We need a thread whirling ring for the sliding-head lathe people who make bone screws and small worms: a ring-shaped cutter with its edges pointing inwards, spun round the bar while the bar feeds slowly through it. Their bars are thin and long, 3 to 7 mm across, and chatter is what they complain about most. The unit tilts to the helix angle, and they want up to 20 degrees for multi-start work. The first job is a buttress thread: 1.25 pitch, 0.55 deep, 15 and 40 degree flanks, 0.15 crest land and 0.25 root radii.

It has to fit the whirling spindle they already own. That takes a 52 mm h5 spigot 8.7 mm long, with a flat nose face round it and three M5 holes, 120 degrees apart on a 42 mm circle, at the bottom of the socket. Nothing may stand more than 10 mm proud of the nose or be wider than 75 mm. The spindle runs up to 2,500 rpm, the bar at about 15 rpm, all under cutting oil. Reckon on 300 N on an edge. All edges should run within 0.01 mm of each other, or one of them does all the finishing.

We'd make about 1,000 a year. I'd like the ring with its first set of edges to cost us no more than 250 euros. Customers will judge us on the price of fresh edges, though, so those must be cheap, and an operator must be able to renew them at the machine with the ring still on the spindle, in a quarter of an hour.

**Design reasoning**

## What the cut asks for

I size for the 300 N on one edge that the brief gives. All heights below are from the spigot's lower end.

- **Torque:** on a 12 mm cutting circle, 300 N × 6 mm = 1.8 Nm. That is small, so the ring is governed by stiffness, accuracy and room.
- **Cutting speed:** π × 0.012 m × 2,500 rpm = 94 m/min, which suits coated carbide.
- **Offset:** a 7 mm bar with a 0.55 mm deep thread has a 5.9 mm root. The ring therefore sits (12 − 5.9) / 2 = 3.05 mm off the bar's axis.
- **Tilt:** the edges lie 16 mm above the spigot's end. At 20 degrees the bar has wandered 16 × tan 20° = 5.8 mm sideways by the time it leaves the ring.

## Edges that are cheap to renew

The price of a fresh edge decides the layout: a steel ring that lasts, with small carbide inserts that turn round to a new edge.

| Choice | Taken | Alternative | Why it loses |
|---|---|---|---|
| Cutting edges | loose inserts with three edges | carbide brazed into the ring | a blunt edge sends the whole ring away for grinding |
| Number of inserts | six | eight of the same size | at 45 degree spacing the steel behind an insert is 0.3 mm thick at the bore and runs out about 1 mm further on |
| Cutting circle | 12 mm | 10 mm | the thinnest backing falls from 1.0 to about 0.2 mm |
| Clamping | one countersunk screw through each insert | a clamp on top | it adds height and stands in the way of the chips |
| Spacing | 66 and 54 degrees in turn | even 60 degrees | the cuts come at one steady beat, which feeds chatter |

With six edges the bar gets 2,500 / 15 × 6 = 1,000 cuts a turn, so each edge advances on average 22 / 1,000 = 0.022 mm round a 7 mm bar. The uneven spacing is made of three like pairs, so the ring stays in balance.

## Letting a tilted bar through

A straight 18.6 mm bore would not do. At the bottom of the ring the tilted bar reaches 10.25 mm from the ring's axis, and the bore's radius is 9.3 mm. The bore therefore opens as a cone, from 18.6 mm at 7.5 mm height to 25.5 mm at the bottom. The tightest place is the top of the cone, where the bar reaches 7.97 mm and clears by 1.3 mm.

The inserts need the same care. Below the tooth their front leans back by 8 degrees, which puts the base 6.88 mm from the axis. The bar reaches 6.74 mm there. An upright front would stand at 6.58 mm and rub.

## Seating an insert the same way every time

Each insert is a triangle with a 9.525 mm inscribed circle, 4.1 mm thick. It lies on a pocket floor against two walls at 60 degrees. Its free side lies on a radius, on the centre line of a chip slot 4 mm wide and 3.8 mm deep that runs out through the rim.

The tapped hole sits 0.08 mm nearer the closed corner than the insert's hole. The screw's 60 degree cone meets a convex flare in the insert, pushes it down and springs it against both walls, with an estimated 200 N on each. A 4.5 mm counterbore, 3.5 mm deep, keeps the thread away from the floor, so 6.6 mm of shank is free to bend. Without it only 3.1 mm would be free, and I estimate that the screw would pass its yield.

A round relief in the closed corner and a flare in the outer wall keep the two idle edges off the steel.

## The steel behind the edge

A finger of steel stands between each pocket and the next slot. On the 54 degree side the corner relief breaks into that slot, so the finger is held only at its root. It is about 6.7 mm long and tapers from 1.7 to 1.0 mm, with a section modulus of about 2 mm³.

Two walls at 60 degrees each answer a 300 N cut with 300 N. With clamping added, the stress at the root is (200 × 2.0 + 300 × 2.8) / 2 = 620 N/mm², taken as an average along the finger and without help from friction. The steel yields at about 1,100.

## Holding the ring to the spindle

The spigot centres the ring and the flange's ground underside squares it. On 52 mm, h5 allows 0.013 mm under size, so even in a socket of exactly 52 mm the ring can sit 0.0065 mm off centre and its edges differ by 0.013 mm. The spigot needs a closer limit, matched to the socket's size, which we have yet to ask of the buyer. The flange is 65 mm across, which leaves a seat from 56.4 to 64.7 mm.

Three M5 screws, at about 5 kN each, drive by friction: 3 × 5,000 N × 0.1 × 0.030 m = 45 Nm, against 1.8 Nm needed. Their heads sit 10 mm down in 7.5 mm counterbores, and the tips reach 6 mm past the spigot. The counterbores lie behind the wide fingers, where there is most steel. They break into the slot and the corner relief there, so these fingers too are held only at their root, but they are 3.4 to 4.1 mm thick.

## Pieces and how they are made

| Piece | Count | Material | Process | What it asks of the shape |
|---|---|---|---|---|
| Ring body | 1 | wear steel 450 HB | turned from hardened bar, spigot and flange ground, pockets milled in one set-up, blackened | cutter radii in inside corners, an undercut in both faces of the ground shoulder, tapped holes deeper than the screws |
| Insert | 6 | tungsten carbide | pressed and sintered, ground on faces, sides and edges, PVD coated | a hole without undercut; a thread profile open to the wheel |
| Insert screw M4 × 12 | 6 | alloy steel, class 12.9 | bought | 60 degree seat |
| Mounting screw M5 × 13 | 3 | alloy steel, class 12.9 | bought | 60 degree seat |

Steel bought already hard saves a heat treatment, and the pockets cannot warp after they are cut. That helps both cost and run-out. The price is slower milling and tapping with carbide tools. With 6,000 fitted inserts a year, plus spares, press tools for the blanks pay. The thread profile stays a grinding job, so other threads need no new press tool.

## Order of assembly

1. Wash the body and check pockets and threads for burrs. Screw one and the same insert into each pocket in turn, with the same edge at work, and measure that edge from the spigot: the six readings must lie within 0.005 mm, or the ring is held back.
2. Lay an insert in its pocket from above, start its screw by hand and tighten to 4 Nm.
3. Repeat for the other five, all from one grinding batch.
4. Check for gaps under the inserts and measure edge run-out from the spigot.
5. Drop in the three mounting screws and tighten them to 6 Nm on the spindle.

To renew edges, the operator leaves the ring in place, takes out the six insert screws, cleans the pockets and turns each insert by 120 degrees.

## Check against the brief

| Target | Verdict |
|---|---|
| Bars 3 to 7 mm, tilt to 20 degrees | met with the first thread: 1.3 mm clear of the body; the inserts' front clears the bar by 0.1 mm at its base and runs in to the bar's surface at the tooth |
| First thread form | to be tested on a cut thread; the form is ground into the inserts |
| Spindle fit | met: 52 h5 × 8.7 mm spigot, three M5 on 42 mm |
| At most 10 mm proud, 75 mm wide | met: 8.6 mm to the top of the inserts, 65 mm |
| 300 N on an edge | not shown: the narrow fingers see an estimated 620 N/mm² on average against a yield of 1,100, but their peak stress and fatigue are still to be worked out, then to be tested |
| Edges within 0.01 mm | not secured: the pocket seats may use up 0.005 mm, it is not shown that the inserts keep within the other 0.005 mm, and the spigot's play comes on top until its limit is closer; to be tested on each ring |
| Less chatter on thin bars | to be tested |
| 2,500 rpm under oil | to be tested; balanced layout, blackened body, coated inserts |
| Edges renewed on the spindle in 15 minutes | access met; time to be tested |
| 250 euros, cheap edges | not costed; three edges per insert, ready-hardened steel and bought screws serve it |

Two points that stay open, and a trade-off that I accept:

- **Insert screws work hard.** Preload and bending together come to an estimated 1,070 N/mm² against a yield of 1,100. They need a torque driver, and they are the first thing to test. At their worst, the tapped holes' 0.03 mm zone and the seats' ±0.012 mm raise the 0.08 mm offset to about 0.12 mm and the bending by about half, which would pass the yield. The 0.08 mm offset or the 4 Nm must therefore come down before that test.
- **Narrow fingers are thin.** The cut also leans on their bore end, so the local stress is above the average worked out here. That peak has to be worked out at the 0.2 mm foot radius, and for fatigue, before release; if it is too high, the fingers must be thicker.
- **Deep threads cost tilt.** The body alone would pass an 8 mm bar with the first thread at 25 degrees. Cut down to a 3 mm root, that bar allows an estimated 17.

**The tolerance on each seat does not guarantee run-out, so the seats are also measured against each other.** Pocket seats are held to ±0.012 mm. One tool in one set-up should make them differ by less, but only measuring proves it. At the limits, two edges can differ by 2 × 0.012 / cos 30° = 0.028 mm. The six seats therefore have a second limit, on how far they differ from each other: 0.005 mm at the edge, measured on every ring with one and the same insert. Leaving the spigot's play aside, that leaves half of the 0.01 mm to the inserts' grinding tolerance, but makes the ring dearer. This limit stands in the first step of assembly only; the model still has just the ±0.012 mm on the pocket seats, and nothing on the inserts' three edges. The 0.005 mm limit and one on the inserts' edges must go into it. Whether six inserts from one batch keep within their half, only the run-out measured on the finished ring will show.

design.py (build123d, millimetres) builds the pieces and their assembly, and ends with product, the parts list, where each made piece names the folder of its shop programs. Its other words: order: each copy with the way it comes from, and how far; show: about six seconds of the product at work; stands: false if it is held, hung or bolted down; mounted: what a wall, door or bench holds; spins: how it spins; hosted: borne by the machine named in part_of; part_of: the larger machine; yearly: how many are made in a year; spec: the ratings, loads, sizes and flows of such a product; tolerances: datums, sizes and fits that matter, by piece.

FILE: design.py
"""Thread whirling ring with six three-edged carbide inserts."""
from math import atan2, cos, degrees, radians, sin, tan

from build123d import *


# Ring body
BODY_STEEL = "wear steel 450 HB"
SPIGOT_D, SPIGOT_H, SPIGOT_LEAD = 52, 8.7, 0.4  # 52 h5, into the whirling unit's hollow spindle
UNDERCUT_W, UNDERCUT_DEPTH, UNDERCUT_RAMP, UNDERCUT_R = 2, 0.2, 0.8, 0.4  # frees the grinding wheel's corner
FACE_UNDERCUT_W, FACE_UNDERCUT_DEPTH = 2.4, 0.1  # its other leg, in the flange
FLANGE_D, FLANGE_T = 65, 2.3
FLANGE_BEVEL_W, FLANGE_BEVEL_H = 1.2, 0.9
BOSS_D, BOSS_H, BOSS_ROOT_R = 54, 6, 0.5
EDGE_BREAK = 0.15
BORE_D = 18.6
MOUTH_D, MOUTH_H = 25.5, 7.5  # cone that clears an 8 mm bar at 25 degrees of tilt
FLANGE_TOP = SPIGOT_H + FLANGE_T
HEIGHT = FLANGE_TOP + BOSS_H
UNDERCUT_ROOT = Vector(SPIGOT_D / 2 - UNDERCUT_DEPTH, SPIGOT_H + FACE_UNDERCUT_DEPTH)

# Mounting holes
BOLT_CIRCLE, BOLT_COUNT, BOLT_START = 42, 3, 102.5
COUNTERBORE_D = 7.5
BOLT_HOLE_D, COUNTERBORE_DEPTH = 5.5, 10
SEAT_ANGLE = 60  # cone under all screw heads
BOLT_PLACES = PolarLocations(BOLT_CIRCLE / 2, BOLT_COUNT, BOLT_START).locations

# Insert: a whirling blank with the outline of ISO 1832 shape T, size 16, and a thickness of its own
INSERT_IC, INSERT_T, INSERT_EDGES = 9.525, 4.1, 3
BASE_CHAMFER = 0.3  # clears the radius at the foot of the pocket's walls
INSERT_MOUTH_D = 6.5
INSERT_HOLE_D = 4.4
BEARING_D, BEARING_DEPTH, BEARING_R = 5.4, 1, 6  # the screw's cone rocks on this circle of the convex flare
THROAT_D, THROAT_DEPTH = 4.8, 2.3  # the flare ends in a flat for the pressing punch
TIP_REACH, FACET_REACH, NOTCH_REACH = 7.5, 4, 3.8  # from the hole, along the free side
NOTCH_DEPTH, NOTCH_R, NOTCH_EXIT_ANGLE = 0.8, 0.5, 55
NOTCH_ANGLE = 9  # 7 degrees of positive rake in the ring
FACET_ANGLE, LEAD_ANGLE = 15, 8
TOOTH_H, TOOTH_W, CREST_W, TOOTH_R = 0.55, 1.1, 0.15, 0.25  # a buttress thread of 1.25 pitch, ground to order
UPPER_FLANK_ANGLE, LOWER_FLANK_ANGLE = 15, 40
FRONT_RELIEF, SIDE_RELIEF = 4, 3  # in the ring the tip and the lower flank clear by 6 degrees, the upper flank by 4.5
NOTCH_ROOT = Vector(-NOTCH_REACH, NOTCH_DEPTH - INSERT_IC / 2)

# Pockets: each opens into a radial chip slot, with the insert's free side on the slot's centre line
POCKET_ANGLES = (47, 113, 167, 233, 287, 353)  # three like pairs: uneven against chatter, yet in balance
CUTTING_D = 12
CUTTING_FORCE = 300  # N on one edge
POCKET_DEPTH, FOOT_R = 3.8, 0.2
SLOT_W, SLOT_BREAK = 4, 0.4
RELIEF_W, RELIEF_REACH, RELIEF_SHIFT = 3.8, 7.5, 0.25  # room for the idle edge in the closed corner
FLARE_START, FLARE_ANGLE = 3.7, 35  # the outer wall turns away from the other idle edge
SCREW_OFFSET = 0.08  # toward the closed corner: the screw springs the insert against both walls
SEAT_BAND, SCREW_ZONE = 0.012, 0.03  # plus or minus on floors and walls, and position of the tapped holes
FREE_D, FREE_DEPTH = 4.5, 3.5  # counterbore that gives the screw its length to spring
TAP_DEPTH, TAP_DRILL_DEPTH = 10, 11.1
FLOOR = HEIGHT - POCKET_DEPTH
INSERT_AT = Vector(CUTTING_D / 2 + TIP_REACH, INSERT_IC / 2)
SCREW_AT = INSERT_AT + Vector(0, SCREW_OFFSET)
SCREW_PLACES = [SCREW_AT.rotate(Axis.Z, angle) for angle in POCKET_ANGLES]

# Insert screw: ISO 261 M4, six-lobe socket 15IP, tightened to 4 Nm
SCREW_D, SCREW_PITCH, SCREW_L = 4, 0.7, 12
HEAD_D, SOCKET_D, SOCKET_ANGLE = 6, 3.35, 38
TAP_DRILL_D = SCREW_D - SCREW_PITCH

# Mounting screw: ISO 261 M5 into the spindle, six-lobe socket 20IP, tightened to 6 Nm
BOLT_D, BOLT_PITCH, BOLT_L = 5, 0.8, 13  # in its seat, it stands out under the spigot
BOLT_HEAD_D, BOLT_SOCKET_D = 7, 3.95

# Both screws
HEAD_RIM, HEAD_R, SCREW_POINT, THREAD_START = 0.45, 0.2, 0.4, 3
SOCKET_LOBES, SOCKET_LEAD = 6, 0.15
SOCKET_CORE, SOCKET_FLUTE, SOCKET_LOBE, SOCKET_DEPTH = 0.72, 0.15, 0.075, 0.5  # as shares of the size over the lobes

# The ground form runs back from the cutting edge along y of these frames: its upper half falls and its lower half rises,
# so that the tooth narrows behind the edge.
UPPER_FRAME, LOWER_FRAME = (Pos(-TIP_REACH, -INSERT_IC / 2, INSERT_T) * Rot(Z=-FRONT_RELIEF) * Rot(X=angle)
                            for angle in (-SIDE_RELIEF, SIDE_RELIEF))


def slope(angle):
    return tan(radians(angle))


def polar(length, angle):
    return Vector(length * cos(radians(angle)), length * sin(radians(angle)))


def seat_height(large_d, small_d):
    return (large_d - small_d) / 2 / slope(SEAT_ANGLE / 2)


def pocket_outline():
    """One chip slot along +x, with its pocket, its corner relief and the broken edges of its mouth."""
    corner, neck = INSERT_AT + Vector(0, RELIEF_REACH), Vector((INSERT_IC - RELIEF_REACH) * slope(30), 0)
    flare = INSERT_AT + polar(INSERT_IC / 2, 30) + polar(FLARE_START, -60)
    with BuildSketch() as pocket:
        Rectangle(BOSS_D / 2, SLOT_W, align=(Align.MIN, Align.CENTER))
        Polygon(INSERT_AT + polar(INSERT_IC, 210), Vector(flare.X + flare.Y / slope(FLARE_ANGLE), 0), flare,
                corner + neck, corner - neck, align=None)
        with Locations(INSERT_AT + Vector(-RELIEF_SHIFT, RELIEF_REACH / 2)):
            SlotCenterToCenter(RELIEF_REACH, RELIEF_W, rotation=90)
        with Locations((BOSS_D / 2 - SLOT_BREAK + SLOT_W / 2, 0)):
            RegularPolygon(SLOT_W, 4)
    return pocket.sketch


def make_ring_body():
    pocket, pockets = pocket_outline(), [Rot(Z=angle) for angle in POCKET_ANGLES]
    with BuildPart() as recess:
        extrude(Pos(Z=FLOOR) * pocket, amount=POCKET_DEPTH)
        fillet(recess.edges().group_by(Axis.Z)[0], FOOT_R)

    with BuildPart() as body:
        # Spigot, flange, boss and bore
        with BuildSketch(Plane.XZ) as section:
            Polygon((MOUTH_D / 2, 0), (SPIGOT_D / 2 - SPIGOT_LEAD, 0), (SPIGOT_D / 2, SPIGOT_LEAD),
                    (SPIGOT_D / 2, SPIGOT_H - UNDERCUT_W), (UNDERCUT_ROOT.X, SPIGOT_H - UNDERCUT_W + UNDERCUT_RAMP),
                    UNDERCUT_ROOT, (UNDERCUT_ROOT.X + FACE_UNDERCUT_W, SPIGOT_H),
                    (FLANGE_D / 2 - EDGE_BREAK, SPIGOT_H), (FLANGE_D / 2, SPIGOT_H + EDGE_BREAK),
                    (FLANGE_D / 2, FLANGE_TOP - FLANGE_BEVEL_H), (FLANGE_D / 2 - FLANGE_BEVEL_W, FLANGE_TOP),
                    (BOSS_D / 2, FLANGE_TOP), (BOSS_D / 2, HEIGHT), (BORE_D / 2, HEIGHT), (BORE_D / 2, MOUTH_H), align=None)
            fillet(section.vertices().sort_by_distance((BOSS_D / 2, FLANGE_TOP))[0], BOSS_ROOT_R)
            fillet(section.vertices().sort_by_distance(UNDERCUT_ROOT)[0], UNDERCUT_R)
        revolve(axis=Axis.Z)

        # Mounting holes
        with Locations(Pos(Z=HEIGHT - COUNTERBORE_DEPTH)), Locations(BOLT_PLACES):
            CounterSinkHole(BOLT_HOLE_D / 2, COUNTERBORE_D / 2, counter_sink_angle=SEAT_ANGLE)

        # Chip slots and pockets
        with Locations(pockets):
            add(recess.part, mode=Mode.SUBTRACT)
        chamfer(body.edges().group_by(Axis.Z)[-1], EDGE_BREAK)

        # Counterbored and tapped holes
        with Locations(pockets), Locations(SCREW_AT + Vector(0, 0, FLOOR)):
            CounterBoreHole(SCREW_D / 2, FREE_D / 2, FREE_DEPTH, TAP_DEPTH)
            Hole(TAP_DRILL_D / 2, TAP_DRILL_DEPTH)
    return body.part


def flare_section():
    """Half of the insert's flare, down from the top face: mouth, convex seat and throat."""
    with BuildSketch() as flare:
        Rectangle(INSERT_MOUTH_D / 2, THROAT_DEPTH, align=(Align.MIN, Align.MAX))
        with Locations(Vector(BEARING_D / 2, -BEARING_DEPTH) + polar(BEARING_R, -SEAT_ANGLE / 2)):
            Circle(BEARING_R, mode=Mode.SUBTRACT)
        Rectangle(THROAT_D / 2, THROAT_DEPTH, align=(Align.MIN, Align.MAX))
    return Pos(Z=INSERT_T) * (Plane.XZ * flare.face())


def notch_outline(angle=NOTCH_ANGLE):
    """From the free side to the notch's root, and along the rake face past the cutting tip."""
    start, end = NOTCH_ROOT + polar(2 * NOTCH_DEPTH, -NOTCH_EXIT_ANGLE), NOTCH_ROOT - polar(INSERT_IC / 2, angle)
    with BuildSketch() as notch:
        Polygon(start, NOTCH_ROOT, end, (end.X, start.Y), align=None)
        fillet(notch.vertices().sort_by(Axis.Y)[-1], NOTCH_R)
    return notch.sketch


def form_corners():
    """Step, facet, crest land, thread tooth and lead-in, as (back from the tip, up from the top face)."""
    step = Vector(TIP_REACH - FACET_REACH, 0)
    facet = Vector(TOOTH_H, (TOOTH_H - step.X) * slope(FACET_ANGLE))
    upper = facet - Vector(0, CREST_W)
    lower = upper - Vector(0, TOOTH_W)
    return [Vector(step.X, INSERT_T), step, facet, upper,
            Vector(0, upper.Y - TOOTH_H * slope(UPPER_FLANK_ANGLE)), Vector(0, lower.Y + TOOTH_H * slope(LOWER_FLANK_ANGLE)),
            lower, lower + polar(INSERT_T, LEAD_ANGLE - 90)]


def make_insert():
    flare, notch, points = flare_section(), notch_outline(), form_corners()
    top, bottom = points[0].Y, points[-1].Y
    halves = [(UPPER_FRAME, [*points[:5], (0, bottom)], points[4]), (LOWER_FRAME, [(0, top), *points[5:]], points[5])]
    with BuildPart() as insert:
        with BuildSketch():
            RegularPolygon(INSERT_IC, INSERT_EDGES, rotation=90)
        extrude(amount=INSERT_T)
        chamfer(insert.edges().group_by(Axis.Z)[0], BASE_CHAMFER)

        # Flared hole
        Hole(INSERT_HOLE_D / 2)
        revolve(flare, Axis.Z, mode=Mode.SUBTRACT)

        for corner in PolarLocations(0, INSERT_EDGES).locations:
            # Notch with the rake face
            extrude(corner * notch, amount=INSERT_T, mode=Mode.SUBTRACT)

            # Thread form across the thickness, each flank with its own relief
            for frame, outline, nose in halves:
                with BuildSketch(corner * frame * Rot(X=90)) as form:
                    Polygon((-INSERT_T, top), (-INSERT_T, bottom), *reversed(outline), align=None)
                    fillet(form.vertices().sort_by_distance(nose)[0], TOOTH_R)
                extrude(amount=INSERT_IC, both=True, mode=Mode.SUBTRACT)
    return insert.part


def cone_screw(d, length, head_d, socket_d):
    """The origin is the middle of the head's top."""
    core_r, flute_r = SOCKET_CORE * socket_d / 2, SOCKET_FLUTE * socket_d
    with BuildPart() as screw:
        with BuildSketch(Plane.XZ) as section:
            Polygon((0, -length), (d / 2 - SCREW_POINT, -length), (d / 2, SCREW_POINT - length),
                    (d / 2, -HEAD_RIM - seat_height(head_d, d)), (head_d / 2, -HEAD_RIM), (head_d / 2, 0),
                    (socket_d / 2 + SOCKET_LEAD, 0), (core_r - SOCKET_LEAD, -SOCKET_LEAD), (0, -SOCKET_LEAD), align=None)
            fillet(section.vertices().sort_by_distance((head_d / 2, 0))[0], HEAD_R)
        revolve(axis=Axis.Z)

        # Six-lobe socket
        with BuildSketch() as socket:
            Circle(socket_d / 2)
            with PolarLocations(core_r + flute_r, SOCKET_LOBES):
                Circle(flute_r, mode=Mode.SUBTRACT)
            fillet(socket.vertices(), SOCKET_LOBE * socket_d)
        extrude(amount=-SOCKET_DEPTH * socket_d, mode=Mode.SUBTRACT)
    return screw.part


def make_insert_screw():
    return cone_screw(SCREW_D, SCREW_L, HEAD_D, SOCKET_D)


def make_mounting_screw():
    return cone_screw(BOLT_D, BOLT_L, BOLT_HEAD_D, BOLT_SOCKET_D)


# The insert screw's head is seated all round in the insert, and its shank leans over to the offset thread.
SCREW_TOP = FLOOR + INSERT_T - BEARING_DEPTH + seat_height(HEAD_D, BEARING_D) + HEAD_RIM
FREE_L = SCREW_TOP - FLOOR + FREE_DEPTH
SCREW_SEAT = Pos(INSERT_AT) * Pos(Z=SCREW_TOP) * Rot(X=degrees(atan2(SCREW_OFFSET, (FREE_L + SCREW_L) / 2)))
BOLT_TOP = HEIGHT - COUNTERBORE_DEPTH - seat_height(COUNTERBORE_D, BOLT_HEAD_D) + HEAD_RIM
BOLT_REACH = BOLT_L - BOLT_TOP  # into the spindle, below the spigot
RING = Pos(Z=BOLT_REACH)

if __name__ == "__main__":
    ring_body, insert, insert_screw, mounting_screw = make_ring_body(), make_insert(), make_insert_screw(), make_mounting_screw()
    assembly = Compound(children=[
        RING * ring_body,  # Ring body-1
        *[RING * Rot(Z=a) * Pos(INSERT_AT) * Pos(Z=FLOOR) * insert for a in POCKET_ANGLES],  # Insert
        *[RING * Rot(Z=a) * SCREW_SEAT * Rot(Z=SOCKET_ANGLE - a) * insert_screw for a in POCKET_ANGLES],  # Insert screw
        *[RING * place * Pos(Z=BOLT_TOP) * mounting_screw for place in BOLT_PLACES],  # Mounting screw
    ])

FITTED = [*[f"{piece}-{n + 1}" for n in range(len(POCKET_ANGLES)) for piece in ("Insert", "Insert screw")],
          *[f"Mounting screw-{n + 1}" for n in range(BOLT_COUNT)]]
DATUMS = [Vector((SPIGOT_D + FLANGE_D) / 4, 0, SPIGOT_H), Vector(SPIGOT_D / 2, 0, SPIGOT_H / 2)]  # ground flange and spigot
SEAT_FACES = [INSERT_AT + polar(INSERT_IC / 2, angle) + Vector(0, 0, FLOOR + up)  # a pocket's floor, outer wall and finger
              for angle, up in ((-30, 0), (30, POCKET_DEPTH / 2), (150, POCKET_DEPTH / 2))]
product = {
    "name": "Thread whirling ring",
    "yearly": 1000,
    "part_of": "thread whirling unit of a sliding-head lathe",
    "stands": False,
    "mounted": ["Ring body-1"],
    "pieces": {
        "Ring body": {"folder": "ring_body", "material": BODY_STEEL, "finish": "blackened steel",
                      "threads": [{"male": False, "d": SCREW_D, "pitch": SCREW_PITCH, "from": [p.X, p.Y, FLOOR - FREE_DEPTH],
                                   "to": [p.X, p.Y, FLOOR - TAP_DEPTH]} for p in SCREW_PLACES]},
        "Insert": {"folder": "insert", "material": "tungsten carbide", "finish": "#646a70 pvd"},
        "Insert screw": {"bought": f"insert screw M{SCREW_D} x {SCREW_L}, {SEAT_ANGLE} degree head, socket 15IP, class 12.9",
                         "material": "alloy steel 42CrMo4", "finish": "nickel", "grams": 1.1,
                         "threads": [{"male": True, "d": SCREW_D, "pitch": SCREW_PITCH,
                                      "from": [0, 0, -SCREW_L], "to": [0, 0, -THREAD_START]}]},
        "Mounting screw": {"bought": f"tool screw M{BOLT_D} x {BOLT_L}, {SEAT_ANGLE} degree head, socket 20IP, class 12.9",
                           "material": "alloy steel 42CrMo4", "finish": "nickel", "grams": 1.8, "hosted": True,
                           "threads": [{"male": True, "d": BOLT_D, "pitch": BOLT_PITCH,
                                        "from": [0, 0, -BOLT_L], "to": [0, 0, -THREAD_START]}]},
    },
    "tolerances": {"Ring body": {"datums": DATUMS, "features": [
        *[{"at": p.rotate(Axis.Z, a), "place": SEAT_BAND} for a in POCKET_ANGLES for p in SEAT_FACES],
        *[{"at": [p.X, p.Y, FLOOR - (FREE_DEPTH + TAP_DEPTH) / 2], "position": SCREW_ZONE} for p in SCREW_PLACES]]}},
    "order": [{"put": ["Ring body-1"]}, *[{"put": [copy], "from": [0, 0, 1], "travel": 30} for copy in FITTED]],
    "spins": {"axis": [0, 0, -1], "at": [0, 0, 0]},  # as a whole, with the unit's spindle: none of its pieces stands still
    "show": [{"move": {"spin": 1080}, "seconds": 6, "steady": True}],
    "spec": {
        "size": [FLANGE_D, FLANGE_D, BOLT_REACH + FLOOR + INSERT_T],
        "grams": 260,
        "mates": [["Ring body-1", f"whirling spindle spigot {SPIGOT_D} h5"], ["Ring body-1", f"PCD {BOLT_CIRCLE}"],
                  ["Mounting screw-1", f"M{BOLT_D}"]],
        # One insert that a wide finger backs, and one that a narrow finger backs
        "loads": [{"on": f"Insert-{n + 1}", "newtons": CUTTING_FORCE, "way": polar(1, a + 90),
                   "at": polar(CUTTING_D / 2, a) + Vector(0, 0, BOLT_REACH + FLOOR + INSERT_T + form_corners()[4].Y)}
                  for n, a in enumerate(POCKET_ANGLES[:2])],
    },
}
